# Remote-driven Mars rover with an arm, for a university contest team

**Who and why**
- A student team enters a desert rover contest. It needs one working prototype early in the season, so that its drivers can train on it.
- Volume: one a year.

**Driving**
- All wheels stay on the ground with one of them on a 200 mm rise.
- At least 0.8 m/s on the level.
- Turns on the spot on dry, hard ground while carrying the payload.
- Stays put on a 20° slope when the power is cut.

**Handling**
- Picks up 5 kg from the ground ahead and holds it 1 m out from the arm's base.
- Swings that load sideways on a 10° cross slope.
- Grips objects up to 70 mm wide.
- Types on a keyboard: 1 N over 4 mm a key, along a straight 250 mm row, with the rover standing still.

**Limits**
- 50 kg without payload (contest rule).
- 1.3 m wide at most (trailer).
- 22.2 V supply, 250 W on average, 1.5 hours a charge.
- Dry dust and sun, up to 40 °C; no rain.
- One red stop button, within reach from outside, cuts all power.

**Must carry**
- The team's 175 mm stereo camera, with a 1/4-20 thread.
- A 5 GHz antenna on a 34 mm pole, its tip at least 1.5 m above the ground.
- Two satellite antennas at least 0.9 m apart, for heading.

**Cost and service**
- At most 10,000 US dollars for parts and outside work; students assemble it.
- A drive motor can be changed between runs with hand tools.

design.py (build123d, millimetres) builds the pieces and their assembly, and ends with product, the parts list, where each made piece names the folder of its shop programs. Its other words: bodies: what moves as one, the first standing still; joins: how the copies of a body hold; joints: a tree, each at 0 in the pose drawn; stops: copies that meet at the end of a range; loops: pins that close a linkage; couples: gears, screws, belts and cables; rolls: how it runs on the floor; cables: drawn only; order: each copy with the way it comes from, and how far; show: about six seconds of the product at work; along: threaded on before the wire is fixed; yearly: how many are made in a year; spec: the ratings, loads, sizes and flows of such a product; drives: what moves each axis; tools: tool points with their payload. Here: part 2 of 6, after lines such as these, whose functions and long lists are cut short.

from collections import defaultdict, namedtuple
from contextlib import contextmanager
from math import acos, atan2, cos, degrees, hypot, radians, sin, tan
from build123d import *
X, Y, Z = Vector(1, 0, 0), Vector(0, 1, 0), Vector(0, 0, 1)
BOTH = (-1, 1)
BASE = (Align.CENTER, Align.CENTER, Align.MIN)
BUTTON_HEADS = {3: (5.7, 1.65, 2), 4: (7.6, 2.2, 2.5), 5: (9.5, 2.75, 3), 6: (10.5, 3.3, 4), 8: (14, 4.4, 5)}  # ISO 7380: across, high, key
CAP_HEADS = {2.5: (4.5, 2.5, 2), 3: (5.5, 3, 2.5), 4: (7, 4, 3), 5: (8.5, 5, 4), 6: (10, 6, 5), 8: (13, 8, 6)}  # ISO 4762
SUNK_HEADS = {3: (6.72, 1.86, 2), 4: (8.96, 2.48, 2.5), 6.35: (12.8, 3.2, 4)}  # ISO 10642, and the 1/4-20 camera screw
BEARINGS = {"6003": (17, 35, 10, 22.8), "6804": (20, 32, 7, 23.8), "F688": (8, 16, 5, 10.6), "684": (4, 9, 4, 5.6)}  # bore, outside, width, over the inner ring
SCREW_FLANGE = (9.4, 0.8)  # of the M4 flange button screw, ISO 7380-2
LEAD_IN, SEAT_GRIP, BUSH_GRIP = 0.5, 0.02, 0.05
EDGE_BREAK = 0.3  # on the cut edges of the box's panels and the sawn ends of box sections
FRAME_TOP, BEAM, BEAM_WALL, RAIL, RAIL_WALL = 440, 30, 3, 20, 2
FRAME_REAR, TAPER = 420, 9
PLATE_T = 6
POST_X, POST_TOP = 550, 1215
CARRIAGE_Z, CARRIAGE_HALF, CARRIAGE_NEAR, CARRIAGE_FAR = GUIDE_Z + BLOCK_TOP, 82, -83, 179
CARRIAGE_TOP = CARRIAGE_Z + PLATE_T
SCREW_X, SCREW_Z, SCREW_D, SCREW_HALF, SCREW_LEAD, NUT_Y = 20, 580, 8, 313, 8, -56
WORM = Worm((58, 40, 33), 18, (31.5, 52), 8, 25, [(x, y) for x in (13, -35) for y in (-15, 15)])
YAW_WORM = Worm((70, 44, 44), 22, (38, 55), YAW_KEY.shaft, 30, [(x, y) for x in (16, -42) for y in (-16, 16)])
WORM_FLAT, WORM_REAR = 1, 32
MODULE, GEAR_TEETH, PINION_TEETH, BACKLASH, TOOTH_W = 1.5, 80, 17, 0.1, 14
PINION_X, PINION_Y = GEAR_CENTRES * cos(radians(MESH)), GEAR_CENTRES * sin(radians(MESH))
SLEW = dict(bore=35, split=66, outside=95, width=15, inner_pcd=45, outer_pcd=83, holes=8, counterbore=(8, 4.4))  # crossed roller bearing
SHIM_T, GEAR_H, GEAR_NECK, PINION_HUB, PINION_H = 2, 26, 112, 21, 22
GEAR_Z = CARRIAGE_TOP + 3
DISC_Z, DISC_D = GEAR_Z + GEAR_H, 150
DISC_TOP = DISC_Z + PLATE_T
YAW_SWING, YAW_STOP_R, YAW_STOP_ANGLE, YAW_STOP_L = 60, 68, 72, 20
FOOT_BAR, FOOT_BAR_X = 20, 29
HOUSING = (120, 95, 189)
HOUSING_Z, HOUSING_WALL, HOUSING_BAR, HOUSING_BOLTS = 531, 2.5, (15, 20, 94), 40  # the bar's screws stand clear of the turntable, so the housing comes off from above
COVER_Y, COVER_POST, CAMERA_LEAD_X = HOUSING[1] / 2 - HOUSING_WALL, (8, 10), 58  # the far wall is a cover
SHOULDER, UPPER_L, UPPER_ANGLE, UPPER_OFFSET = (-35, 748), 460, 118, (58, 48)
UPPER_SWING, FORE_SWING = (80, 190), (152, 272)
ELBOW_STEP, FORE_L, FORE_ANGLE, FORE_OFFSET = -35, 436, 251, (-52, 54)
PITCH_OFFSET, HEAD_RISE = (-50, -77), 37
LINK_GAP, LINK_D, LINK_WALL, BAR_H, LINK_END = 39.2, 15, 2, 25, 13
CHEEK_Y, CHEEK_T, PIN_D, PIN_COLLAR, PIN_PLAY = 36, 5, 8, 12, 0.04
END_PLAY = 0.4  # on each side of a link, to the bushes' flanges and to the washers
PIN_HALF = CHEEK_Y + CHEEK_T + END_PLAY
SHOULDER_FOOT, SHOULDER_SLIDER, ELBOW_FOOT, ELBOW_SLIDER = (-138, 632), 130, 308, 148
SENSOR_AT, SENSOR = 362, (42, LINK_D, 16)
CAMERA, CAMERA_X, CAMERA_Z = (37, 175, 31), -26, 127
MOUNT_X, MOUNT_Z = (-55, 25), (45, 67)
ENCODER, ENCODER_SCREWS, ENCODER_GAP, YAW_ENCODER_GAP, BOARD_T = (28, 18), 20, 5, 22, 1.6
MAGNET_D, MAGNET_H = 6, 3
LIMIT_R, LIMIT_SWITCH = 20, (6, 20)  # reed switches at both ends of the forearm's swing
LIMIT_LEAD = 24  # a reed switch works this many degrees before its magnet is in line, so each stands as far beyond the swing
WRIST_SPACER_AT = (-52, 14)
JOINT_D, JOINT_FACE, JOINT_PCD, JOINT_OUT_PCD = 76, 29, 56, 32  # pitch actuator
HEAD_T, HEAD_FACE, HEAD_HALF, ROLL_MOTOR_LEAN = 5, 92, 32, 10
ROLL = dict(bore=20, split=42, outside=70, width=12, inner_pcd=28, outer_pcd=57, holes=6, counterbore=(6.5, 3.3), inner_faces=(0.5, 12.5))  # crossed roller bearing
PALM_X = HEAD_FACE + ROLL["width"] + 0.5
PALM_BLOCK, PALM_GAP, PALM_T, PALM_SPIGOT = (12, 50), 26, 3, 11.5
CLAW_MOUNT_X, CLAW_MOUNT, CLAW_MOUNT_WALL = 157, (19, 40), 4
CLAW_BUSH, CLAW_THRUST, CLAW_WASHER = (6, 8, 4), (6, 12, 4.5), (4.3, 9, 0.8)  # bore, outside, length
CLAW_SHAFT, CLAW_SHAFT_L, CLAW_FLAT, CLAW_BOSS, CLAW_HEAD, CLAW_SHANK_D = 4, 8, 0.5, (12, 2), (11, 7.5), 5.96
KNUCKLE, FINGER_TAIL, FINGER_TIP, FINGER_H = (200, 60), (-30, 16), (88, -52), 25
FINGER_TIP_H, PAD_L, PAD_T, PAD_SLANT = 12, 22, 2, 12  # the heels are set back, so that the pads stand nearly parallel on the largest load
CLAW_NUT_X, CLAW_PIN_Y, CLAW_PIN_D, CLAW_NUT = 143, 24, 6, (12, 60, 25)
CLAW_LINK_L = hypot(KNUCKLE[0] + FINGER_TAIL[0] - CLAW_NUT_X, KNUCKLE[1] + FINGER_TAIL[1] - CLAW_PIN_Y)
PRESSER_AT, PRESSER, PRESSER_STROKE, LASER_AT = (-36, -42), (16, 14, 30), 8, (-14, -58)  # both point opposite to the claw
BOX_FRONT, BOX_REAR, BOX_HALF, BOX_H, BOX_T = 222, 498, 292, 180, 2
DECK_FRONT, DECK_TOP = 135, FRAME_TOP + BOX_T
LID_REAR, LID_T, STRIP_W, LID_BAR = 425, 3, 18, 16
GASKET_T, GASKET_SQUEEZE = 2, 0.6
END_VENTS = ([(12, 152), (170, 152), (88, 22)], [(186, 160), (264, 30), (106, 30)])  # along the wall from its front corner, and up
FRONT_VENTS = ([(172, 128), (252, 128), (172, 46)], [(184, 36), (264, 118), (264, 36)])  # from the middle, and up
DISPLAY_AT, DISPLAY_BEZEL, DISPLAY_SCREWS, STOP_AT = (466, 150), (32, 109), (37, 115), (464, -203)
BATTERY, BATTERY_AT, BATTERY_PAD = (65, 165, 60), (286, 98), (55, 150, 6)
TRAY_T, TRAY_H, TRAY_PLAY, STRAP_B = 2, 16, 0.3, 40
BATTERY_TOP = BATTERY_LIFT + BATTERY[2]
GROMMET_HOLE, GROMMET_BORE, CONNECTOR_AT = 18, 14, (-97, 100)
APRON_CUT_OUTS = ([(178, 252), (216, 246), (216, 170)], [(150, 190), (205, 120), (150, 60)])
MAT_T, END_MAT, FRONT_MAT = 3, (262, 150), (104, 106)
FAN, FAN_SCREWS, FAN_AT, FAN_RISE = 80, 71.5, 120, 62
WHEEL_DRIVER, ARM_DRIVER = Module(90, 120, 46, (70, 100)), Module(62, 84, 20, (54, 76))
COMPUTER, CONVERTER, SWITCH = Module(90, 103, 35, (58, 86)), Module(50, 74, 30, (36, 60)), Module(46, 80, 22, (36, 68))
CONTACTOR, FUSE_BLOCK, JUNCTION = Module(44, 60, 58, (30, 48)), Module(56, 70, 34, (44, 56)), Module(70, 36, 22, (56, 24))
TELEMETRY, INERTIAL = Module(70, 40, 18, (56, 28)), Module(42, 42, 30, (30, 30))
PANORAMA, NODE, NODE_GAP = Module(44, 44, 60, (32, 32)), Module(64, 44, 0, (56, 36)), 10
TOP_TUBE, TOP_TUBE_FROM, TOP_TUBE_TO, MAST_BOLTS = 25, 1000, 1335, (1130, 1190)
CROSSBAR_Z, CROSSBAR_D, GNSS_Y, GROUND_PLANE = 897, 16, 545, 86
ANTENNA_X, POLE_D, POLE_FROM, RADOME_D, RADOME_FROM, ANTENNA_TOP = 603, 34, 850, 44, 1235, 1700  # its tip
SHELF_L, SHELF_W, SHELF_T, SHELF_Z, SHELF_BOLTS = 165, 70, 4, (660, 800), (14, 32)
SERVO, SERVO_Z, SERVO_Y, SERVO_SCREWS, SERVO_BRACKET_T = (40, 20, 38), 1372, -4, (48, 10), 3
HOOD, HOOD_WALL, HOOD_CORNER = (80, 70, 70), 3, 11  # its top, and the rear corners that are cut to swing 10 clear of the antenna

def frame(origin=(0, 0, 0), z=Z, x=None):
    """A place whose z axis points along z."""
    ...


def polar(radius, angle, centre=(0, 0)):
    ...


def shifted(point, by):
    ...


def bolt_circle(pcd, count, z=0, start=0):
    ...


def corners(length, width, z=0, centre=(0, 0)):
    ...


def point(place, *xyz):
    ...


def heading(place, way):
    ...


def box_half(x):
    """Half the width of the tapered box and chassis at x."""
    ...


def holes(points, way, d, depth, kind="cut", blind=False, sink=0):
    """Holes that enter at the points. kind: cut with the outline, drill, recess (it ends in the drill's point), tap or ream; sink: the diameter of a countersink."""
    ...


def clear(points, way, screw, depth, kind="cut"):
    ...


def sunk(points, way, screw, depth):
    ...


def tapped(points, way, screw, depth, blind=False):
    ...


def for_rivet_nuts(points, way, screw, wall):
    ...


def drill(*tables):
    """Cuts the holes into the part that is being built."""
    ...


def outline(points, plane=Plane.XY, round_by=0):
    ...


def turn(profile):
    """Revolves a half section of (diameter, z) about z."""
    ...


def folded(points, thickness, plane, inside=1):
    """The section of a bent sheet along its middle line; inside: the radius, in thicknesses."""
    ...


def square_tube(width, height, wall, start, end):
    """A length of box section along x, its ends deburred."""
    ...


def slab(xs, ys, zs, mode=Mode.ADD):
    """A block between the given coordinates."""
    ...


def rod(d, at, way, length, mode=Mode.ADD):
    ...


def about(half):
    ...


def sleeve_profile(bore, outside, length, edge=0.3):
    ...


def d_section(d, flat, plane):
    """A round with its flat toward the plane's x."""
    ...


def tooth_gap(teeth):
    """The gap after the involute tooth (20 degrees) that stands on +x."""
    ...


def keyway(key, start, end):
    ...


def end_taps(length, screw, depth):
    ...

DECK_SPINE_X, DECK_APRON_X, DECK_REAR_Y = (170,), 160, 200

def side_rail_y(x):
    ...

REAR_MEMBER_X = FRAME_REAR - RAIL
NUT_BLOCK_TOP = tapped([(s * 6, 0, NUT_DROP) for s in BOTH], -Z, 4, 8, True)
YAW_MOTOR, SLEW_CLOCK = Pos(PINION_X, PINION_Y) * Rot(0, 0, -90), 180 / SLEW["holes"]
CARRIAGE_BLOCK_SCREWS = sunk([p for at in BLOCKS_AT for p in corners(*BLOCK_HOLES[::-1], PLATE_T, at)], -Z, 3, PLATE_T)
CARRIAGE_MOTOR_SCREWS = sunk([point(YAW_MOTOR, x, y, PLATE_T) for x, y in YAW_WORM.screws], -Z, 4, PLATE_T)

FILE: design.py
CARRIAGE_NUT_SCREWS = sunk([(SCREW_X + h.at.X, NUT_Y, PLATE_T) for h in NUT_BLOCK_TOP], -Z, 4, PLATE_T)
CARRIAGE_BAR_SCREWS = sunk([(CARRIAGE_HALF - HOUSING_BAR[0] / 2, s * HOUSING_BOLTS, PLATE_T) for s in BOTH], -Z, 4, PLATE_T)
CARRIAGE_SLEW_SCREWS = clear(bolt_circle(SLEW["inner_pcd"], SLEW["holes"], start=SLEW_CLOCK), Z, 4, PLATE_T)
CARRIAGE_ENCODER_TAPS = tapped([(s * ENCODER_SCREWS / 2, 0, PLATE_T) for s in BOTH], -Z, 3, PLATE_T)
CARRIAGE_CABLE_WAY = holes([(0, -7, PLATE_T)], -Z, 9, PLATE_T)
CARRIAGE_STOP_TAPS = tapped([(*polar(YAW_STOP_R, s * YAW_STOP_ANGLE), PLATE_T) for s in BOTH], -Z, 5, PLATE_T)
CARRIAGE_SKIRT_TAPS = tapped([(-CARRIAGE_HALF, y, PLATE_T / 2) for y in (-60, 0, 60)], X, 3, 8, True)


def make_carriage_plate():
    tongue, shoulder = (PINION_X - 25, PINION_X + 25), -CARRIAGE_NEAR
    with BuildPart() as plate:
        extrude(outline([(-CARRIAGE_HALF, CARRIAGE_NEAR), (CARRIAGE_HALF, CARRIAGE_NEAR), (CARRIAGE_HALF, shoulder), (tongue[1], shoulder + 25), (tongue[1], CARRIAGE_FAR),
                         (tongue[0], CARRIAGE_FAR), (tongue[0], shoulder + 25), (-CARRIAGE_HALF, shoulder)], round_by=5), amount=PLATE_T)
        rod(YAW_WORM.shaft + 6, YAW_MOTOR.position, Z, PLATE_T, Mode.SUBTRACT)
        drill(CARRIAGE_BLOCK_SCREWS, CARRIAGE_MOTOR_SCREWS, CARRIAGE_NUT_SCREWS, CARRIAGE_BAR_SCREWS, CARRIAGE_SLEW_SCREWS)
        drill(CARRIAGE_ENCODER_TAPS, CARRIAGE_SKIRT_TAPS, CARRIAGE_STOP_TAPS, CARRIAGE_CABLE_WAY)
    return plate.part


SKIRT_SCREWS = clear([(h.at.Y, 0, BOX_T) for h in CARRIAGE_SKIRT_TAPS], -Z, 3, BOX_T)


def make_carriage_skirt():
    with BuildPart() as skirt:
        extrude(outline([(-75, 5), (-75, -35), (-60, -50), (60, -50), (75, -35), (75, 5)], round_by=3), amount=BOX_T)
        drill(SKIRT_SCREWS)
    return skirt.part


def make_slew_shim():
    with BuildPart() as shim:
        with BuildSketch():
            Circle(SLEW["split"] / 2 - 3)
            Circle(SLEW["bore"] / 2, mode=Mode.SUBTRACT)
        extrude(amount=SHIM_T)
        drill(CARRIAGE_SLEW_SCREWS)
    return shim.part


GEAR_SEAT = CARRIAGE_TOP + SHIM_T + SLEW["width"] - GEAR_Z
GEAR_TIP, PINION_TIP = MODULE * (GEAR_TEETH + 2), MODULE * (PINION_TEETH + 2)
GEAR_PROFILE = [(SLEW["outside"] + 1, 0), (GEAR_TIP, 0), (GEAR_TIP, TOOTH_W), (GEAR_NECK, TOOTH_W), (GEAR_NECK, GEAR_H), (SLEW["split"] + 4, GEAR_H), (SLEW["split"] + 4, GEAR_SEAT),
                (SLEW["outside"] + 0.1, GEAR_SEAT), (SLEW["outside"] + 0.1, LEAD_IN)]
GEAR_TAPS = tapped(bolt_circle(SLEW["outer_pcd"], 2 * SLEW["holes"], GEAR_H), -Z, 4, GEAR_H - GEAR_SEAT)  # by turns for the turntable and the bearing
PINION_PROFILE = [(YAW_WORM.shaft, 0), (PINION_TIP, 0), (PINION_TIP, TOOTH_W), (PINION_HUB, TOOTH_W), (PINION_HUB, PINION_H - LEAD_IN), (PINION_HUB - 1, PINION_H), (YAW_WORM.shaft, PINION_H)]
PINION_SET = tapped([(PINION_HUB / 2, 0, (TOOTH_W + PINION_H) / 2)], -X, 4, PINION_HUB / 2 - 4)  # on the key, which carries the torque


def make_spur_gear(profile, teeth, table, key=None):
    with BuildPart() as gear:
        turn(profile)
        gap = tooth_gap(teeth)
        with BuildSketch(), PolarLocations(0, teeth):
            add(gap)
        extrude(amount=TOOTH_W, mode=Mode.SUBTRACT)
        if key:
            keyway(key, 0, max(z for _, z in profile))
        drill(table)
    return gear.part


DISC_SCREWS = sunk(bolt_circle(SLEW["outer_pcd"], SLEW["holes"], PLATE_T), -Z, 4, PLATE_T)
DISC_TAPS = tapped(corners(2 * FOOT_BAR_X, 36, PLATE_T), -Z, 5, PLATE_T)
DISC_STOP_TAP = tapped([(YAW_STOP_R, 0, 0)], Z, 5, PLATE_T)
DISC_MAGNET_SEAT = holes([(0, 0, 0)], Z, MAGNET_D + 0.1, PLATE_T, "drill")


def make_turntable():
    with BuildPart() as disc:
        with BuildSketch():
            Circle(DISC_D / 2)
            with PolarLocations(62, 8, start_angle=22.5):
                Circle(7, mode=Mode.SUBTRACT)
        extrude(amount=PLATE_T)
        drill(DISC_SCREWS, DISC_TAPS, DISC_STOP_TAP, DISC_MAGNET_SEAT)
    return disc.part


FOOT_BAR_SCREWS = clear([(s * 18, 0, FOOT_BAR / 2) for s in BOTH], -Z, 5, FOOT_BAR, "drill")
FOOT_BAR_TAPS = [h for s in BOTH for h in tapped([(s * CHEEK_Y, 0, 0)], -s * X, 6, 9, True)]


def make_foot_bar():
    with BuildPart() as bar:
        Box(2 * CHEEK_Y, FOOT_BAR, FOOT_BAR)
        drill(FOOT_BAR_SCREWS, FOOT_BAR_TAPS)
    return bar.part


HOUSING_BAR_TAPS = tapped([(h.at.Y, 0, HOUSING_BAR[1] / 2) for h in CARRIAGE_BAR_SCREWS], -Z, 4, 8, True)
HOUSING_BAR_SCREWS = clear([(s * 22, HOUSING_BAR[0] / 2, -2) for s in BOTH], -Y, 4, HOUSING_BAR[0], "drill")


def make_housing_bar():
    with BuildPart() as bar:
        Box(HOUSING_BAR[2], HOUSING_BAR[0], HOUSING_BAR[1])
        drill(HOUSING_BAR_TAPS, HOUSING_BAR_SCREWS)
    return bar.part


HOUSING_VENTS = ([(42, 178), (106, 178), (106, 118)], [(12, 172), (78, 110), (12, 110)], [(12, 92), (80, 92), (12, 24)], [(106, 76), (106, 12), (40, 12)])
HOUSING_PAD_Z = CARRIAGE_Z - HOUSING_BAR[1] / 2 - 2 - HOUSING_Z
HOUSING_DRIVERS = [frame((HOUSING[0] - HOUSING_WALL, 0, z), -X, Z) for z in (50, 135)]
HOUSING_NODE, HOUSING_JUNCTION = (frame((HOUSING_WALL, 0, z), X, Y) for z in (118, 26))


def module_screws(module, place, wall, all_four=False):
    """The holes in a wall for a module that stands at place."""
    feet = corners(*module.screws, -wall)
    return clear([point(place, *p) for p in (feet if all_four else feet[::3])], heading(place, Z), 3, wall)


HOUSING_SCREWS = [h for place in HOUSING_DRIVERS for h in module_screws(ARM_DRIVER, place, HOUSING_WALL)] + module_screws(JUNCTION, HOUSING_JUNCTION, HOUSING_WALL)
HOUSING_NODE_SCREWS = module_screws(NODE, HOUSING_NODE, HOUSING_WALL, True)


COVER_SCREWS = holes([(HOUSING[0] / 2 + x, HOUSING[1] / 2, HOUSING[2] / 2 + z) for x, z, _ in corners(HOUSING[0] - 13, HOUSING[2] - 9)], -Y, 3.4, HOUSING_WALL)


def housing_block(keep):
    """The outside of housing and cover together, and the side of their seam that is kept."""
    length, width, height = HOUSING
    with BuildSketch() as plan, Locations((length / 2, 0)):
        RectangleRounded(length, width, 4)
    extrude(plan.sketch, amount=height)
    split(bisect_by=Plane((0, COVER_Y, 0), z_dir=Y), keep=keep)
    for vent in HOUSING_VENTS:
        extrude(outline(vent, Plane.XZ, 4), amount=width, both=True, mode=Mode.SUBTRACT)


def make_housing_cover():
    with BuildPart() as cover:
        housing_block(Keep.TOP)
        drill(COVER_SCREWS)
    return cover.part


def make_driver_housing():
    """Open below and on the far side; x runs from its front wall to the rear."""
    length, width, height = HOUSING
    with BuildPart() as housing:
        housing_block(Keep.BOTTOM)
        slab((HOUSING_WALL, length - HOUSING_WALL), (-COVER_Y, width), (0, height - HOUSING_WALL), Mode.SUBTRACT)
        with Locations([(h.at.X, COVER_Y - COVER_POST[1] / 2, h.at.Z) for h in COVER_SCREWS]):
            Box(COVER_POST[0] + 1, COVER_POST[1], COVER_POST[0] - 1)
        slab((CAMERA_LEAD_X - 2.5, CAMERA_LEAD_X + 2.5), (COVER_Y - 5, COVER_Y), (height - HOUSING_WALL, height), Mode.SUBTRACT)  # the cover nips the camera's lead in this notch
        extrude(outline([(1, HOUSING_PAD_Z - 9), (13, HOUSING_PAD_Z - 9), (13, HOUSING_PAD_Z + 9), (1, HOUSING_PAD_Z + 24)], Plane.XZ), amount=32, both=True)  # pad for the two screws
        for s in BOTH:
            extrude(outline([(s * 6, 180), (s * 38, 180), (s * 38, 148)], Plane.YZ, 3), amount=HOUSING_WALL, dir=X, mode=Mode.SUBTRACT)
        with BuildSketch(Plane.XY.offset(height)):
            for x, y, slot in ((-16, 8, 30), (0, 0, 52), (16, -8, 30)):
                with Locations((length / 2 + 6 + x / 1.4, y * 1.4)):
                    SlotOverall(slot, 6, rotation=45)
        extrude(amount=-HOUSING_WALL, mode=Mode.SUBTRACT)
        drill(HOUSING_SCREWS, HOUSING_NODE_SCREWS, holes([(0, h.at.X, HOUSING_PAD_Z) for h in HOUSING_BAR_SCREWS], X, 3.4, 13))
        drill([h._replace(d=2.3, depth=HOUSING_WALL + COVER_POST[1]) for h in COVER_SCREWS])
    return housing.part


# ======== Arm: the side plates lie in the side view, their y upward

def bush_seats(*points):
    return holes([(*p, 0) for p in points], Z, PIN_D + 2, CHEEK_T, "ream")


def encoder_taps(at):
    return tapped([(at[0], at[1] + s * ENCODER_SCREWS / 2, 0) for s in BOTH], Z, 3, CHEEK_T)


UPPER_ROD_FOOT = shifted(SHOULDER, UPPER_OFFSET)
SHOULDER_SEATS, SHOULDER_TAPS = bush_seats(SHOULDER, UPPER_ROD_FOOT), encoder_taps(UPPER_ROD_FOOT)
SHOULDER_FOOT_SEAT = holes([(*SHOULDER_FOOT, 0)], Z, PIN_D, CHEEK_T, "ream")
SHOULDER_SCREWS = clear([(s * FOOT_BAR_X, DISC_TOP + FOOT_BAR / 2, 0) for s in BOTH], Z, 6, CHEEK_T)


def make_shoulder_plate():
    (sx, sz), (rx, rz), (fx, fz) = SHOULDER, UPPER_ROD_FOOT, SHOULDER_FOOT
    with BuildPart() as plate:
        extrude(outline([(-44, DISC_TOP), (44, DISC_TOP), (44, rz + 14), (rx - 10, rz + 22), (sx - 18, sz + 12), (fx - 20, fz), (fx + 4, fz - 20), (-44, sz - 48)], round_by=9), amount=CHEEK_T)
        extrude(outline([(fx + 13, fz + 8), (sx - 14, sz - 11), (sx - 14, sz - 36)], round_by=2), amount=CHEEK_T, mode=Mode.SUBTRACT)
        drill(SHOULDER_SEATS, SHOULDER_TAPS, SHOULDER_FOOT_SEAT, SHOULDER_SCREWS)
    return plate.part


FORE_ROOT = (ELBOW_STEP, 0)
FORE_ROD_ROOT = shifted(FORE_ROOT, FORE_OFFSET)
ELBOW_SEATS, ELBOW_TAPS = bush_seats((0, 0), UPPER_OFFSET, FORE_ROOT, FORE_ROD_ROOT), encoder_taps(FORE_ROOT)
ELBOW_SCREWS = clear([(x, sum(MOUNT_Z) / 2, 0) for x in (MOUNT_X[0] + 10, MOUNT_X[1] - 10)], Z, 4, CHEEK_T)
LIMIT_TAPS = tapped([(*polar(LIMIT_R, angle + s * LIMIT_LEAD, root), 0) for s, angle, root in zip(BOTH, FORE_SWING, (FORE_ROOT, FORE_ROD_ROOT))], Z, LIMIT_SWITCH[0], CHEEK_T)


def make_elbow_plate():
    front, rear, top = FORE_ROD_ROOT[0] - 13, UPPER_OFFSET[0] + 13, MOUNT_Z[1]
    with BuildPart() as plate:
        extrude(outline([(ELBOW_STEP - 8, -16), (8, -13), (rear, UPPER_OFFSET[1] - 8), (rear, top), (front, top), (front, FORE_ROD_ROOT[1] - 18)], round_by=9), amount=CHEEK_T)
        drill(ELBOW_SEATS, ELBOW_TAPS, ELBOW_SCREWS, LIMIT_TAPS)
    return plate.part


WRIST_SEATS = bush_seats((0, 0), FORE_OFFSET, PITCH_OFFSET)
WRIST_JOINT_SCREWS = clear([(*polar(JOINT_PCD / 2, a, PITCH_OFFSET), 0) for a in (80, 20, -40, -100)], Z, 4, CHEEK_T)
WRIST_SPACER_SCREW = clear([(*WRIST_SPACER_AT, 0)], Z, 5, CHEEK_T)


def make_wrist_plate():
    (px, pz), (fx, fz) = PITCH_OFFSET, FORE_OFFSET
    with BuildPart() as plate:
        extrude(outline([(px - 14, pz - 37), (px + 28, pz - 32), (-4, -60), (14, -4), (11, 9), (fx + 2, fz + 17), (px - 14, fz + 10)], round_by=9), amount=CHEEK_T)
        drill(WRIST_SEATS, WRIST_JOINT_SCREWS, WRIST_SPACER_SCREW)
    return plate.part


WRIST_SPACER_PROFILE, WRIST_SPACER_TAPS = sleeve_profile(0, 12, 2 * CHEEK_Y), end_taps(2 * CHEEK_Y, 5, 10)
SHOULDER_PIN_L, ELBOW_PIN_L = 2 * PIN_HALF, LINK_GAP + 2 * (LINK_D + END_PLAY)  # through the actuators' eyes
SHOULDER_PIN_PROFILE, ELBOW_PIN_PROFILE = (sleeve_profile(0, PIN_D - PIN_PLAY, length) for length in (SHOULDER_PIN_L, ELBOW_PIN_L))
SHOULDER_PIN_TAPS, ELBOW_PIN_TAPS = (end_taps(length, 4, 10) for length in (SHOULDER_PIN_L, ELBOW_PIN_L))


def pin_holes(*along):
    return holes([(x, -LINK_D / 2, 0) for x in along], Y, PIN_D, LINK_D, "ream")


UPPER_BAR_HOLES = pin_holes(0, SHOULDER_SLIDER, ELBOW_FOOT, UPPER_L)
SENSOR_SCREWS = clear([(SENSOR_AT + s * 12, 0, -BAR_H / 2) for s in BOTH], Z, 3, LINK_WALL, "drill")
SENSOR_ACCESS = holes([h.at + Z * BAR_H for h in SENSOR_SCREWS], -Z, 6, LINK_WALL, "drill")
LIMIT_MAGNET_SEAT = holes([(LIMIT_R, LINK_D / 2, 0)], -Y, MAGNET_D + 0.1, LINK_D / 2, "drill")
UPPER_ROD_HOLES, FOREARM_HOLES, FORE_ROD_HOLES = pin_holes(0, UPPER_L), LIMIT_MAGNET_SEAT + pin_holes(0, ELBOW_SLIDER, FORE_L), LIMIT_MAGNET_SEAT + pin_holes(0, FORE_L)


def make_upper_arm_bar():
    with BuildPart() as bar:
        square_tube(LINK_D, BAR_H, LINK_WALL, -LINK_END, UPPER_L + LINK_END)
        drill(UPPER_BAR_HOLES, SENSOR_SCREWS, SENSOR_ACCESS)
    return bar.part


def make_arm_rod(table, wall=LINK_WALL):
    with BuildPart() as tube:
        with BuildSketch(Plane.YZ.offset(-LINK_END)):
            Circle(LINK_D / 2)
            Circle(LINK_D / 2 - wall, mode=Mode.SUBTRACT)
        extrude(amount=table[-1].at.X + 2 * LINK_END)
        drill(table)
    return tube.part


PIN_HALF_PROFILE = [(PIN_COLLAR, LINK_GAP / 2), (PIN_D - PIN_PLAY, LINK_GAP / 2), (PIN_D - PIN_PLAY, PIN_HALF - 0.3), (PIN_D - PIN_PLAY - 0.6, PIN_HALF), (0, PIN_HALF)]
PIN_PROFILE = [(d, -z) for d, z in PIN_HALF_PROFILE[::-1]] + PIN_HALF_PROFILE
PIN_TAPS = [h for s in BOTH for h in tapped([(0, 0, s * PIN_HALF)], -s * Z, 5, 10, True)]
MAGNET_POCKET = holes([(0, 0, PIN_HALF)], -Z, MAGNET_D + 0.1, MAGNET_H / 2, "drill", True)
ENCODER_PIN_HOLES = PIN_TAPS[:1] + MAGNET_POCKET


CAMERA_SCREW_SEAT = CAMERA_Z - 10


def make_camera_stalk():
    with BuildPart() as stalk:
        slab(MOUNT_X, about(CHEEK_Y), MOUNT_Z)
        for z, length, width in ((MOUNT_Z[1], 54, 64), (CAMERA_Z, 34, 50)):
            with BuildSketch(Plane.XY.offset(z)), Locations((CAMERA_X, 0)):
                RectangleRounded(length, width, 6)
        loft()
        rod(13, (CAMERA_X, 0, MOUNT_Z[0]), Z, CAMERA_SCREW_SEAT - MOUNT_Z[0], Mode.SUBTRACT)
        drill(holes([(CAMERA_X, 0, CAMERA_SCREW_SEAT)], Z, 6.6, 10, sink=13))
        drill(*[holes([(h.at.X, s * CHEEK_Y, h.at.Y) for h in ELBOW_SCREWS], -s * Y, 3.4, 14) for s in BOTH])
    return stalk.part


# ======== Head and claw

ROLL_MOTOR = frame((HEAD_FACE - HEAD_T, 0, 0), X, (0, *polar(-1, ROLL_MOTOR_LEAN)))
CHEEK_OUT = -JOINT_FACE - HEAD_T
HEAD_JOINT_SCREWS = sunk([(x, CHEEK_OUT, z) for x, z, _ in bolt_circle(JOINT_OUT_PCD, 4, start=45)], Y, 4, HEAD_T)
HEAD_MOTOR_SCREWS = sunk([point(ROLL_MOTOR, x, y, HEAD_T) for x, y in WORM.screws], -X, 4, HEAD_T)
ROLL_OUTER_AT = [polar(ROLL["outer_pcd"] / 2, a) for a in (60, 120, 240, 300)]  # four of its six holes
HEAD_BEARING_TAPS = tapped([(HEAD_FACE, y, z) for y, z in ROLL_OUTER_AT], -X, 3, HEAD_T)
HEAD_TOOL_SCREWS = sunk([(x + s * 7, CHEEK_OUT, z) for x, z in (PRESSER_AT, LASER_AT) for s in BOTH], Y, 3, HEAD_T)
HEAD_IDLER = clear([(0, CHEEK_OUT, 0)], Y, 6, HEAD_T)


def make_head_bracket():
    cheek, face = -JOINT_FACE - HEAD_T / 2, HEAD_FACE - HEAD_T / 2
    with BuildPart() as bracket:
        extrude(folded([(0, cheek), (face, cheek), (face, 46)], HEAD_T, Plane.XY, 1.5), amount=HEAD_HALF, both=True)
        with BuildSketch(Plane.XZ.offset(JOINT_FACE)):
            Circle(HEAD_HALF)
            add(outline([(9, -22), (2, -67), (-30, -67), (-52, -50), (-52, -33), (-20, -12)], round_by=5))  # the ear for presser and laser
        extrude(amount=HEAD_T)
        rod(14, (HEAD_FACE, 0, 0), -X, HEAD_T, Mode.SUBTRACT)
        drill(HEAD_JOINT_SCREWS, HEAD_MOTOR_SCREWS, HEAD_BEARING_TAPS, HEAD_TOOL_SCREWS, HEAD_IDLER)
    return bracket.part


ROLL_INNER_AT = [polar(ROLL["inner_pcd"] / 2, a) for a in (30, 150, 210, 330)]
PALM_FRONT, PALM_MIDDLE = PALM_X + PALM_BLOCK[0], PALM_X + PALM_BLOCK[0] / 2
PALM_BACK, PALM_SPIGOT_D = PALM_X - PALM_SPIGOT, ROLL["bore"] - SEAT_GRIP
PALM_SEAT = holes([(PALM_FRONT, 0, 0)], -X, BEARINGS["684"][1] - SEAT_GRIP / 2, BEARINGS["684"][2], "drill", True, BEARINGS["684"][1] + 0.6)
PALM_SCREWS = sunk([(PALM_FRONT, y, z) for y, z in ROLL_INNER_AT], -X, 3, PALM_BLOCK[0])
PALM_SET = tapped([(PALM_X + 4, 0, PALM_GAP / 2)], -Z, 5, PALM_GAP / 2 - 2)
PALM_TAPS = [h for s in BOTH for h in tapped([(PALM_MIDDLE, t * 20, s * PALM_GAP / 2) for t in BOTH], -s * Z, 3, 7, True)]


def make_palm_block():
    """Its spigot centres it in the roll bearing, and takes the motor's shaft in a D-shaped bore; the set screw only takes up the play."""
    with BuildPart() as block:
        slab((PALM_X, PALM_FRONT), about(PALM_BLOCK[1] / 2), about(PALM_GAP / 2))
        rod(PALM_SPIGOT_D, (PALM_BACK, 0, 0), X, PALM_SPIGOT)
        chamfer(block.faces().sort_by(Axis.X)[0].edges(), LEAD_IN)
        extrude(d_section(WORM.shaft, WORM_FLAT, Plane((PALM_BACK, 0, 0), Z, X)), amount=PALM_FRONT - PALM_BACK, mode=Mode.SUBTRACT)
        drill(PALM_SEAT, PALM_SCREWS, PALM_SET, PALM_TAPS)
    return block.part


# The claw screw runs in a bush in the motor block and a ball bearing in the palm block. Its head bears the grip on a thrust bearing, and slides on the motor's shaft, which carries torque only.
CLAW_MOTOR_X, CLAW_THRUST_X = CLAW_MOUNT_X + CLAW_MOUNT[0], CLAW_MOUNT_X + CLAW_MOUNT_WALL
CLAW_HEAD_X = CLAW_THRUST_X + CLAW_THRUST[2]
CLAW_MOUNT_BORE = holes([(CLAW_MOTOR_X, 0, 0)], -X, CLAW_BUSH[1], CLAW_MOUNT[0], "ream")
CLAW_MOUNT_POCKET = holes([(CLAW_MOTOR_X, 0, 0)], -X, CLAW_BOSS[0] + 0.1, CLAW_MOTOR_X - CLAW_THRUST_X, "drill", True)
CLAW_MOUNT_SCREWS = clear([(CLAW_MOUNT_X, s * 8.5, 0) for s in BOTH], X, 2.5, CLAW_MOUNT[0], "drill")
CLAW_MOUNT_COUNTERBORES = holes([h.at for h in CLAW_MOUNT_SCREWS], X, 5, 3, "drill", True)
CLAW_MOUNT_TAPS = [h for s in BOTH for h in tapped([(CLAW_MOTOR_X - 7, t * 15, s * PALM_GAP / 2) for t in BOTH], -s * Z, 3, 7, True)]


def make_claw_motor_block():
    with BuildPart() as block:
        slab((CLAW_MOUNT_X, CLAW_MOTOR_X), about(CLAW_MOUNT[1] / 2), about(PALM_GAP / 2))
        drill(CLAW_MOUNT_BORE, CLAW_MOUNT_SCREWS, CLAW_MOUNT_TAPS)
        drill(CLAW_MOUNT_POCKET, CLAW_MOUNT_COUNTERBORES)
    return block.part


CLAW_SHANK, CLAW_JOURNAL, CLAW_TIP = CLAW_HEAD_X - CLAW_MOUNT_X + 1, CLAW_HEAD_X - PALM_FRONT - 0.5, CLAW_HEAD_X - PALM_FRONT + 3.5  # from under the head
CLAW_SCREW_PROFILE = [(0, -CLAW_HEAD[1]), (CLAW_HEAD[0] - 0.6, -CLAW_HEAD[1]), (CLAW_HEAD[0], 0.3 - CLAW_HEAD[1]), (CLAW_HEAD[0], 0), (CLAW_SHANK_D, 0), (CLAW_SHANK_D, CLAW_SHANK), (6, CLAW_SHANK),
                      (6, CLAW_JOURNAL - 0.6), (4.8, CLAW_JOURNAL), (3.99, CLAW_JOURNAL), (3.99, CLAW_TIP - 0.3), (3.4, CLAW_TIP), (0, CLAW_TIP)]
CLAW_SOCKET, CLAW_SOCKET_DEPTH = CLAW_SHAFT + 0.05, 5.5
CLAW_PILOT = CLAW_SHAFT - 2 * CLAW_FLAT, CLAW_SOCKET_DEPTH + 1.5  # room for the broach's chips


def make_claw_screw():
    """M6, run in molybdenum disulphide grease."""
    with BuildPart() as screw:
        turn(CLAW_SCREW_PROFILE)
        drill(holes([(0, 0, -CLAW_HEAD[1])], Z, *CLAW_PILOT, "drill", True))
        extrude(d_section(CLAW_SOCKET, CLAW_FLAT, Plane.XY.offset(-CLAW_HEAD[1])), amount=CLAW_SOCKET_DEPTH, mode=Mode.SUBTRACT)
    return screw.part


PALM_PLATE_SCREWS = clear([(h.at.X, h.at.Y, PALM_T) for h in PALM_TAPS[:2] + CLAW_MOUNT_TAPS[:2]], -Z, 3, PALM_T)
KNUCKLE_HOLES = holes([(KNUCKLE[0], s * KNUCKLE[1], PALM_T) for s in BOTH], -Z, 3.1, PALM_T, "drill")


def make_palm_plate():
    kx, ky = KNUCKLE
    half = [(PALM_X + 1, 25), (PALM_FRONT - 1.5, 25), (PALM_FRONT - 1.5, 16), (CLAW_MOUNT_X, 16), (kx - 6, ky + 10), (kx + 11, ky + 2), (kx - 14, 14), (kx + 22, 9)]
    with BuildPart() as plate:
        extrude(outline([(x, -y) for x, y in half] + half[::-1], round_by=3), amount=PALM_T)
        drill(PALM_PLATE_SCREWS, KNUCKLE_HOLES)
    return plate.part


CLAW_NUT_TAP = tapped([(CLAW_NUT[0] / 2, 0, 0)], -X, 6, CLAW_NUT[0])
CLAW_NUT_PINS = holes([(0, s * CLAW_PIN_Y, CLAW_NUT[2] / 2) for s in BOTH], -Z, CLAW_PIN_D + 0.1, CLAW_NUT[2], "drill")


def make_claw_nut():
    with BuildPart() as nut:
        Box(*CLAW_NUT)
        drill(CLAW_NUT_TAP, CLAW_NUT_PINS)
    return nut.part


CLAW_LINK_HOLES = holes([(0, 0, PALM_T), (CLAW_LINK_L, 0, PALM_T)], -Z, 3.1, PALM_T, "drill")
CLAW_PIN_PROFILE, CLAW_PIN_TAPS = sleeve_profile(0, CLAW_PIN_D, PALM_GAP), end_taps(PALM_GAP, 3, 6)  # plates and links are screwed onto its ends


def make_claw_link():
    with BuildPart() as link:
        with BuildSketch(), Locations((CLAW_LINK_L / 2, 0)):
            SlotCenterToCenter(CLAW_LINK_L, 11)
        extrude(amount=PALM_T)
        drill(CLAW_LINK_HOLES)
    return link.part


def make_finger():
    """About its knuckle."""
    (ax, ay), (tx, ty), heel = FINGER_TAIL, FINGER_TIP, polar(PAD_L + 3, 180 - PAD_SLANT, FINGER_TIP)
    with BuildPart() as finger:
        with BuildSketch():
            with BuildLine():
                ThreePointArc((4, 10), (52, -11), (tx, ty + 5))
                Polyline((tx, ty + 5), (tx, ty), heel)
                ThreePointArc(heel, (36, -24), (-4, -10))
                Polyline((-4, -10), (ax - 3, ay - 6), (ax + 3, ay + 6), (4, 10))
            make_face()
            fillet(vertices().sort_by(Axis.Y)[0], 1.5)
            Circle(11.5)
            with Locations(FINGER_TAIL):
                Circle(7.5)
        extrude(amount=FINGER_H / 2, both=True)
        for s in BOTH:
            extrude(outline([(16, s * FINGER_H / 2), (tx + 1, s * FINGER_TIP_H / 2), (tx + 1, s * FINGER_H)], Plane.XZ), amount=-2 * ty, both=True, mode=Mode.SUBTRACT)
        drill(holes([(0, 0, FINGER_H / 2), (ax, ay, FINGER_H / 2)], -Z, CLAW_PIN_D + 0.3, FINGER_H))
    return finger.part


def make_finger_pad():
    with BuildPart() as pad:
        with BuildSketch():
            RectangleRounded(PAD_L, FINGER_TIP_H, 2)
        extrude(amount=PAD_T)
    return pad.part


# ======== Electronics box: x and y as on the rover, z from the top of the deck

def end_wall(side, inset=0):
    """The plane of an end wall: x along it from the front corner, y up."""
    along, inward = Vector(*polar(1, -side * TAPER), 0), Vector(*polar(1, -side * (90 + TAPER)), 0)
    return Plane(Vector(BOX_FRONT, side * BOX_HALF, 0) + inward * inset, along, along.cross(Z))


def fan_stand(side):
    """On the deck behind an end vent: y points at the wall."""
    wall = end_wall(side, 8)
    return Pos(wall.origin + wall.x_dir * FAN_AT) * Rot(0, 0, 90 - 90 * side - side * TAPER)


def on_rear_wall(y, z):
    return frame((BOX_REAR - BOX_T, y, z), -X, Z)


def on_end(side, along, inset):
    wall = end_wall(side, inset)
    return wall.origin + wall.x_dir * along


WHEEL_DRIVERS = [Pos(385, s * 84, 0) for s in BOTH]
CONTACTOR_PLACE, FUSE_PLACE = Pos(362, -190, 0), Pos(364, 190, 0)
COMPUTER_PLACE, CONVERTER_PLACE, SWITCH_PLACE, NODE_PLACE = on_rear_wall(150, 68), on_rear_wall(45, 48), on_rear_wall(45, 118), on_rear_wall(-150, 62)
BOX_DRIVERS = [on_rear_wall(-55, z) for z in (48, 122)]
DECK_GROMMETS, TOP_GROMMETS = [(445, s * 175, 0) for s in BOTH], [(480, s * 14, BOX_H) for s in BOTH]
FRONT_GROMMETS = [(BOX_FRONT, 0, 30), (BOX_FRONT, 110, 75)]
MAST_LEADS = [(5, -3.6, 0), (4, 3.8, 0), (3, 0.8, 4.4), (3, 0.8, -4.4)]  # diameter and place in a top grommet; the right one has three
FAN_FOOT_AT = [(s * 25, -20, 0) for s in BOTH]
DECK_SCREWS = clear([(x, 0, 0) for x in DECK_SPINE_X] + [p for s in BOTH for p in ((DECK_APRON_X, s * side_rail_y(DECK_APRON_X), 0), (REAR_MEMBER_X, s * DECK_REAR_Y, 0))], -Z, 4, BOX_T)
DECK_DRIVER_SCREWS = [module_screws(WHEEL_DRIVER, place, BOX_T, True) for place in WHEEL_DRIVERS]
DECK_CONTACTOR_SCREWS, DECK_FUSE_SCREWS = module_screws(CONTACTOR, CONTACTOR_PLACE, BOX_T), module_screws(FUSE_BLOCK, FUSE_PLACE, BOX_T)

DECK_FAN_SCREWS = [clear([point(fan_stand(s), x, y, -BOX_T) for x, y, _ in FAN_FOOT_AT], Z, 3, BOX_T) for s in BOTH]
STRAP_SCREWS = clear([(s * (BATTERY[0] / 2 + 12), 0, BOX_T) for s in BOTH], -Z, 4, BOX_T)
DECK_NUTS = for_rivet_nuts([(BATTERY_AT[0] + h.at.X, s * BATTERY_AT[1], 0) for h in STRAP_SCREWS for s in BOTH], -Z, 4, BOX_T)


def trapezium(front, rear, margin):
    return [(front, -box_half(front) - margin), (rear, -box_half(rear) - margin), (rear, box_half(rear) + margin), (front, box_half(front) + margin)]


def make_deck(dressed=True):
    with BuildPart() as deck:
        extrude(outline(trapezium(DECK_FRONT, BOX_REAR + 3, 3), round_by=3), amount=-BOX_T, dir=Z)
        for s in BOTH:
            for cut_out in APRON_CUT_OUTS:
                extrude(outline([(x, s * y) for x, y in cut_out], round_by=2), amount=BOX_T, both=True, mode=Mode.SUBTRACT)
        if dressed:
            chamfer(deck.edges().filter_by(Plane.XY), EDGE_BREAK)
        drill(DECK_SCREWS, *DECK_DRIVER_SCREWS, DECK_CONTACTOR_SCREWS, DECK_FUSE_SCREWS, *DECK_FAN_SCREWS, DECK_NUTS, holes(DECK_GROMMETS, -Z, GROMMET_HOLE, BOX_T))
    return deck.part


WALL_H = BOX_H - BOX_T
CONNECTOR_HOLES = clear([(BOX_FRONT, CONNECTOR_AT[0] + s * 18, CONNECTOR_AT[1]) for s in BOTH], X, 3, BOX_T)


def make_box_front(dressed=True):
    """The front wall and both end walls."""
    front, rear = BOX_FRONT + BOX_T / 2, BOX_REAR - BOX_T - 0.3
    middle_line = [(x, s * (box_half(x) - BOX_T / 2)) for x, s in ((rear, -1), (front, -1), (front, 1), (rear, 1))]
    with BuildPart() as walls:
        extrude(folded(middle_line, BOX_T, Plane.XY), amount=WALL_H, dir=Z)
        for s in BOTH:
            length = (rear - BOX_FRONT) / cos(radians(TAPER))
            for vent in END_VENTS:
                extrude(outline(vent, end_wall(s), 6), amount=2 * BOX_T, both=True, mode=Mode.SUBTRACT)
            extrude(outline([(length - 4, WALL_H + 1), (length + 1, WALL_H + 1), (length + 1, WALL_H - 4)], end_wall(s)), amount=2 * BOX_T, both=True, mode=Mode.SUBTRACT)
            for vent in FRONT_VENTS:
                extrude(outline([(s * y, z) for y, z in vent], Plane.YZ.offset(BOX_FRONT), 4), amount=2 * BOX_T, both=True, mode=Mode.SUBTRACT)
        if dressed:
            chamfer([edge for face in walls.faces() for vent in face.inner_wires() for edge in vent.edges()], EDGE_BREAK)
        rod(20, (BOX_FRONT, *CONNECTOR_AT), X, BOX_T, Mode.SUBTRACT)
        drill(CONNECTOR_HOLES, holes(FRONT_GROMMETS, X, GROMMET_HOLE, BOX_T))
    return walls.part


REAR_MODULES = [(COMPUTER, COMPUTER_PLACE, True), (CONVERTER, CONVERTER_PLACE, False), (SWITCH, SWITCH_PLACE, False), (NODE, NODE_PLACE, True), *[(ARM_DRIVER, p, False) for p in BOX_DRIVERS]]
REAR_SCREWS = [module_screws(module, place, BOX_T, four) for module, place, four in REAR_MODULES]
DISPLAY_HOLES = clear(corners(*DISPLAY_SCREWS, BOX_H, DISPLAY_AT), -Z, 3, BOX_T)
STRIP_FROM, STRIP_TO, STRIP_SCREWS_AT = 8, 202, (18, 105, 192)
LID_MIDDLE_SCREWS = clear([(x, 0, BOX_H) for x in (BOX_FRONT + 14, LID_REAR - 12)], -Z, 4, BOX_T)
LID_NUTS = for_rivet_nuts([on_end(s, along, STRIP_W / 2 + 2) + Z * BOX_H for s in BOTH for along in STRIP_SCREWS_AT] + [h.at for h in LID_MIDDLE_SCREWS], -Z, 4, BOX_T)
LID_OUTLINE, LID_RISE = trapezium(BOX_FRONT + 2, LID_REAR, -1), GASKET_T - GASKET_SQUEEZE


def window(side, z):
    front, end = BOX_FRONT + 10, LID_REAR - 8
    return outline([(x, side * y) for x, y in ((front, LID_BAR / 2), (end, LID_BAR / 2), (end, box_half(end) - 21), (front, box_half(front) - 21))], Plane.XY.offset(z), 4)


def make_box_back(dressed=True):
    """The rear wall and the top, with two windows."""
    top, rear, bend = BOX_H - BOX_T / 2, BOX_REAR - BOX_T / 2, BOX_REAR - 2 * BOX_T
    with BuildPart() as back:
        extrude(folded([(bend - 1, top), (rear, top), (rear, 0)], BOX_T, Plane.XZ), amount=box_half(bend - 1), both=True)
        extrude(outline(trapezium(BOX_FRONT, bend - 1, 0), Plane.XY.offset(WALL_H)), amount=BOX_T, dir=Z)
        fillet(back.edges().filter_by(Axis.Z).group_by(Axis.X)[0], 2 * BOX_T)  # the front corners follow the walls' bends
        for s in BOTH:
            extrude(window(s, BOX_H), amount=BOX_T, both=True, mode=Mode.SUBTRACT)
        with Locations((*DISPLAY_AT, BOX_H)):
            Box(DISPLAY_BEZEL[0] + 1, DISPLAY_BEZEL[1] + 1, 2 * BOX_T, mode=Mode.SUBTRACT)
        if dressed:
            bend_and_foot = back.edges().filter_by(Axis.Y).filter_by_position(Axis.X, bend - 1, BOX_REAR + 1)
            chamfer([edge for edge in back.edges() if edge.length > BOX_T + 1 and edge not in bend_and_foot], EDGE_BREAK)
        drill(*REAR_SCREWS, DISPLAY_HOLES, LID_NUTS, holes([(*STOP_AT, BOX_H)], -Z, 22.3, BOX_T), holes(TOP_GROMMETS, -Z, GROMMET_HOLE, BOX_T))
    return back.part


LID_HOLES = [hole for h in LID_NUTS for hole in holes([(h.at.X, h.at.Y, LID_T)], -Z, 6 if h.at.Y else 5, LID_T, "drill")]  # the lid grows from its middle


def make_lid():
    with BuildPart() as lid:
        extrude(outline(LID_OUTLINE, round_by=3), amount=LID_T, dir=Z)
        drill(LID_HOLES)
    return lid.part


def make_lid_gasket():
    """Closed-cell silicone sponge."""
    with BuildPart() as gasket:
        extrude(outline(LID_OUTLINE, round_by=3), amount=GASKET_T, dir=Z)
        for s in BOTH:
            extrude(window(s, 0), amount=GASKET_T, both=True, mode=Mode.SUBTRACT)
        drill(clear([(h.at.X, h.at.Y, 0) for h in LID_NUTS], Z, 4, GASKET_T))
    return gasket.part


STRIP_SCREWS = clear([(along, 0, BOX_T) for along in STRIP_SCREWS_AT], -Z, 4, BOX_T)


def make_lid_strip():
    with BuildPart() as strip:
        with BuildSketch(), Locations(((STRIP_FROM + STRIP_TO) / 2, 0)):
            RectangleRounded(STRIP_TO - STRIP_FROM, STRIP_W, 2)
        extrude(amount=BOX_T)
        drill(STRIP_SCREWS)
    return strip.part


def make_mat(length, width, thickness=MAT_T):
    """Filter mats and battery pads."""
    with BuildPart() as mat:
        with BuildSketch():
            RectangleRounded(length, width, 5)
        extrude(amount=thickness)
    return mat.part


FAN_SCREW_HOLES = clear([(x, 0, FAN_RISE + z) for x, z, _ in corners(FAN_SCREWS, FAN_SCREWS)[::3]], -Y, 4, BOX_T)
FAN_FOOT_HOLES = clear(FAN_FOOT_AT, Z, 3, BOX_T)


def make_fan_stand():
    with BuildPart() as stand:
        extrude(folded([(-28, BOX_T / 2), (-BOX_T / 2, BOX_T / 2), (-BOX_T / 2, FAN_RISE + FAN / 2 + 3)], BOX_T, Plane.YZ), amount=FAN / 2 + 3, both=True)
        rod(FAN - 4, (0, 0, FAN_RISE), -Y, BOX_T, Mode.SUBTRACT)
        drill(FAN_SCREW_HOLES, FAN_FOOT_HOLES)
    return stand.part


def make_battery_tray():
    """Its flanks are open where the strap comes down."""
    length, width = (size + 2 * TRAY_PLAY for size in BATTERY[:2])
    with BuildPart() as tray:
        Box(length + 2 * TRAY_T, width + 2 * TRAY_T, TRAY_H, align=BASE)
        fillet(tray.edges().filter_by(Axis.Z), TRAY_T)
        slab(about(length / 2), about(width / 2), (TRAY_T, TRAY_H), Mode.SUBTRACT)
        for s in BOTH:
            slab((s * length / 2, s * length), about(STRAP_B / 2 + 1), (0, TRAY_H), Mode.SUBTRACT)
    return tray.part


def make_battery_strap():
    """With its feet on the deck it presses the pack into the pad."""
    side, top, foot = BATTERY[0] / 2 + BOX_T + 1.2, BATTERY_TOP + BOX_T / 2, BOX_T / 2
    toe = BATTERY[0] / 2 + 19
    with BuildPart() as strap:
        extrude(folded([(-toe, foot), (-side, foot), (-side, top), (side, top), (side, foot), (toe, foot)], BOX_T, Plane.XZ), amount=STRAP_B / 2, both=True)
        drill(STRAP_SCREWS)
    return strap.part


def make_can_node():
    with BuildPart() as board:
        with BuildSketch():
            RectangleRounded(NODE.length, NODE.width, 2)
            with Locations(corners(*NODE.screws)):
                Circle(1.6, mode=Mode.SUBTRACT)
        extrude(amount=BOARD_T)
    return board.part


ENCODER_HOLES = holes([(s * ENCODER_SCREWS / 2, 0, 0) for s in BOTH], Z, 3.2, BOARD_T)


def make_encoder_board():
    """Its chip sits at the origin and looks along +z, at the magnet."""
    with BuildPart() as board:
        with BuildSketch():
            RectangleRounded(*ENCODER, 3)
        extrude(amount=BOARD_T)
        drill(ENCODER_HOLES)
    return board.part


# ======== Mast

TOP_TUBE_BOLTS = clear([(z, 0, TOP_TUBE / 2) for z in MAST_BOLTS], -Z, 5, RAIL_WALL, "drill")
TOP_TUBE_ACCESS = holes([(z, 0, -TOP_TUBE / 2) for z in MAST_BOLTS], Z, 9, RAIL_WALL, "drill")
SERVO_BRACKET_BOLTS = (TOP_TUBE_TO - 12, TOP_TUBE_TO - 32)
TOP_TUBE_NUTS = for_rivet_nuts([(z, -TOP_TUBE / 2, 0) for z in SERVO_BRACKET_BOLTS], Y, 4, RAIL_WALL)


def make_mast_top():
    with BuildPart() as tube:
        square_tube(TOP_TUBE, TOP_TUBE, RAIL_WALL, TOP_TUBE_FROM, TOP_TUBE_TO)
        drill(TOP_TUBE_BOLTS, TOP_TUBE_ACCESS, TOP_TUBE_NUTS)
    return tube.part


SHELF_SCREWS = clear([(SHELF_T, 0, up) for up in SHELF_BOLTS], -X, 5, SHELF_T)
TELEMETRY_PLACE, INERTIAL_PLACE = Pos(112, 0, 0), Pos(122, 0, 0)
TELEMETRY_SCREWS, INERTIAL_SCREWS = module_screws(TELEMETRY, TELEMETRY_PLACE, SHELF_T), module_screws(INERTIAL, INERTIAL_PLACE, SHELF_T)


def make_mast_shelf():
    with BuildPart() as shelf:
        extrude(folded([(SHELF_T / 2, SHELF_BOLTS[1] + 10), (SHELF_T / 2, -SHELF_T / 2), (SHELF_L, -SHELF_T / 2)], SHELF_T, Plane.XZ), amount=SHELF_W / 2, both=True)
        for s in BOTH:
            extrude(outline([(SHELF_L - 14, s * SHELF_W / 2), (SHELF_L, s * SHELF_W / 2), (SHELF_L, s * (SHELF_W / 2 - 14))]), amount=SHELF_T, both=True, mode=Mode.SUBTRACT)
        drill(SHELF_SCREWS, TELEMETRY_SCREWS, INERTIAL_SCREWS)
    return shelf.part


SADDLE_FACE, SADDLE_HALF, SADDLE_Z = POST_X + BEAM / 2 - ANTENNA_X, POLE_D / 2 + 6, (MAST_BOLTS[0] - 22, MAST_BOLTS[1] + 22)
SADDLE_SCREWS = [clear([(0, s * SADDLE_HALF, z) for z in (MAST_BOLTS[0] + 12, MAST_BOLTS[1] + 12)], -s * Y, 5, 7) for s in BOTH]
SADDLE_BOLTS = clear([(SADDLE_FACE + 8, 0, z) for z in MAST_BOLTS], -X, 5, 8)


def make_antenna_saddle():
    with BuildPart() as saddle:
        with BuildSketch(Plane.XY.offset(SADDLE_Z[0])):
            add(outline([(SADDLE_FACE, -SADDLE_HALF), (10, -SADDLE_HALF), (10, SADDLE_HALF), (SADDLE_FACE, SADDLE_HALF)], round_by=3))
            with Locations((15, 0)):
                SlotCenterToCenter(30, POLE_D + 0.1, mode=Mode.SUBTRACT)
        extrude(amount=SADDLE_Z[1] - SADDLE_Z[0])
        drill(SADDLE_BOLTS, *SADDLE_SCREWS)
        drill(holes([h.at for h in SADDLE_BOLTS], X, 11, -SADDLE_FACE))
    return saddle.part


GNSS_SEAT, GNSS_SCREWS_AT = CROSSBAR_D / 2 + 4, [(s * 35, 0) for s in BOTH]


def make_crossbar_end():
    """Slides over the crossbar along y."""
    with BuildPart() as end:
        with BuildSketch(Plane.XZ):
            add(outline([(-42, GNSS_SEAT), (-42, 1), (-8, -GNSS_SEAT), (8, -GNSS_SEAT), (42, 1), (42, GNSS_SEAT)], round_by=2))
            Circle(CROSSBAR_D / 2 + 0.15, mode=Mode.SUBTRACT)
        extrude(amount=15, both=True)
        drill(holes([(*p, GNSS_SEAT) for p in GNSS_SCREWS_AT], -Z, 3.4, 2 * GNSS_SEAT))
    return end.part


def make_ground_plane():
    with BuildPart() as plane:
        with BuildSketch():
            RectangleRounded(GROUND_PLANE, GROUND_PLANE, 4)
        extrude(amount=BOX_T)
        drill(clear([(*p, 0) for p in GNSS_SCREWS_AT], Z, 4, BOX_T))
    return plane.part


SERVO_BRACKET_SCREWS = clear([(0, TOP_TUBE / 2 + SERVO_BRACKET_T, z - SERVO_Z) for z in SERVO_BRACKET_BOLTS], -Y, 4, SERVO_BRACKET_T)
SERVO_X = -8
SERVO_TAPS = tapped(corners(*SERVO_SCREWS, 0, (SERVO_X, SERVO_Y)), -Z, 3, SERVO_BRACKET_T)


def make_servo_bracket():
    wall, top = (TOP_TUBE + SERVO_BRACKET_T) / 2, -SERVO_BRACKET_T / 2
    with BuildPart() as bracket:
        extrude(folded([(wall, SERVO_BRACKET_BOLTS[1] - SERVO_Z - 10), (wall, top), (-20, top)], SERVO_BRACKET_T, Plane.YZ.offset(SERVO_X)), amount=30, both=True)
        slab((SERVO_X - 30, -TOP_TUBE / 2), (0, TOP_TUBE), (-100, -20), Mode.SUBTRACT)
        slab((TOP_TUBE / 2, SERVO_X + 30), (0, TOP_TUBE), (-100, -20), Mode.SUBTRACT)
        with Locations((SERVO_X, SERVO_Y, 0)):
            Box(SERVO[0] + 0.6, SERVO[1] + 0.6, 2 * SERVO_BRACKET_T, mode=Mode.SUBTRACT)
        drill(SERVO_BRACKET_SCREWS, SERVO_TAPS)
    return bracket.part


HOOD_SCREWS = clear([(s * 7, 0, HOOD_WALL) for s in BOTH], -Z, 3, HOOD_WALL)
PANORAMA_PLACE = frame((HOOD[0] / 2 - HOOD_WALL, 0, HOOD[2] / 2), -X, Z)
PANORAMA_SCREWS = module_screws(PANORAMA, PANORAMA_PLACE, HOOD_WALL)


def make_camera_hood():
    """Open toward the front."""
    length, width, height = HOOD
    with BuildPart() as hood:
        for inset, mode in ((0, Mode.ADD), (HOOD_WALL, Mode.SUBTRACT)):
            with BuildPart(mode=mode):
                with BuildSketch(Plane.YZ.offset(-length / 2)), Locations((0, height / 2)):
                    RectangleRounded(width - 2 * inset, height - 2 * inset, 7 - inset)
                extrude(amount=length - inset)
                for s in BOTH:
                    split(bisect_by=Plane((length / 2, s * (width / 2 - HOOD_CORNER), 0), z_dir=(-1, -s, 0)).offset(inset))
        drill(HOOD_SCREWS, PANORAMA_SCREWS, holes([h.at + Z * (height - HOOD_WALL) for h in HOOD_SCREWS], -Z, 7, HOOD_WALL))  # the upper holes pass the driver
    return hood.part


# ======== Bought parts, to their catalogue sizes

def key_socket(across_flats, top, depth):
    with BuildSketch(Plane.XY.offset(top)) as socket:
        RegularPolygon(across_flats / 2, 6, major_radius=False)
    extrude(socket.sketch, amount=-depth, mode=Mode.SUBTRACT)


def shank(d, length):
    return [(0, -length), (0.8 * d, -length), (d, 0.1 * d - length)]


def make_button_screw(d, length):
    across, high, key = BUTTON_HEADS[d]
    with BuildPart() as screw:
        with BuildSketch(Plane.XZ):
            with BuildLine():
                Polyline((0.24 * across, high), (0, high), *[(a / 2, z) for a, z in shank(d, length)], (d / 2, 0), (across / 2, 0), (across / 2, 0.15 * high))
                ThreePointArc((across / 2, 0.15 * high), (0.39 * across, 0.66 * high), (0.24 * across, high))
            make_face()
        revolve(axis=Axis.Z)
        key_socket(key, high, 0.6 * high)
    return screw.part


def make_flange_screw(d, length):
    with BuildPart() as screw:
        add(make_button_screw(d, length))
        rod(SCREW_FLANGE[0], (0, 0, 0), Z, SCREW_FLANGE[1])
    return screw.part


def make_cap_screw(d, length):
    across, high, key = CAP_HEADS[d]
    with BuildPart() as screw:
        turn([*shank(d, length), (d, 0), (across, 0), (across, 0.9 * high), (0.91 * across, high), (0, high)])
        key_socket(key, high, 0.55 * high)
    return screw.part


def make_countersunk_screw(d, length):
    across, high, key = SUNK_HEADS[d]
    with BuildPart() as screw:
        turn([*shank(d, length), (d, -high), (across, 0), (0, 0)])
        key_socket(key, 0, 0.7 * high)
    return screw.part
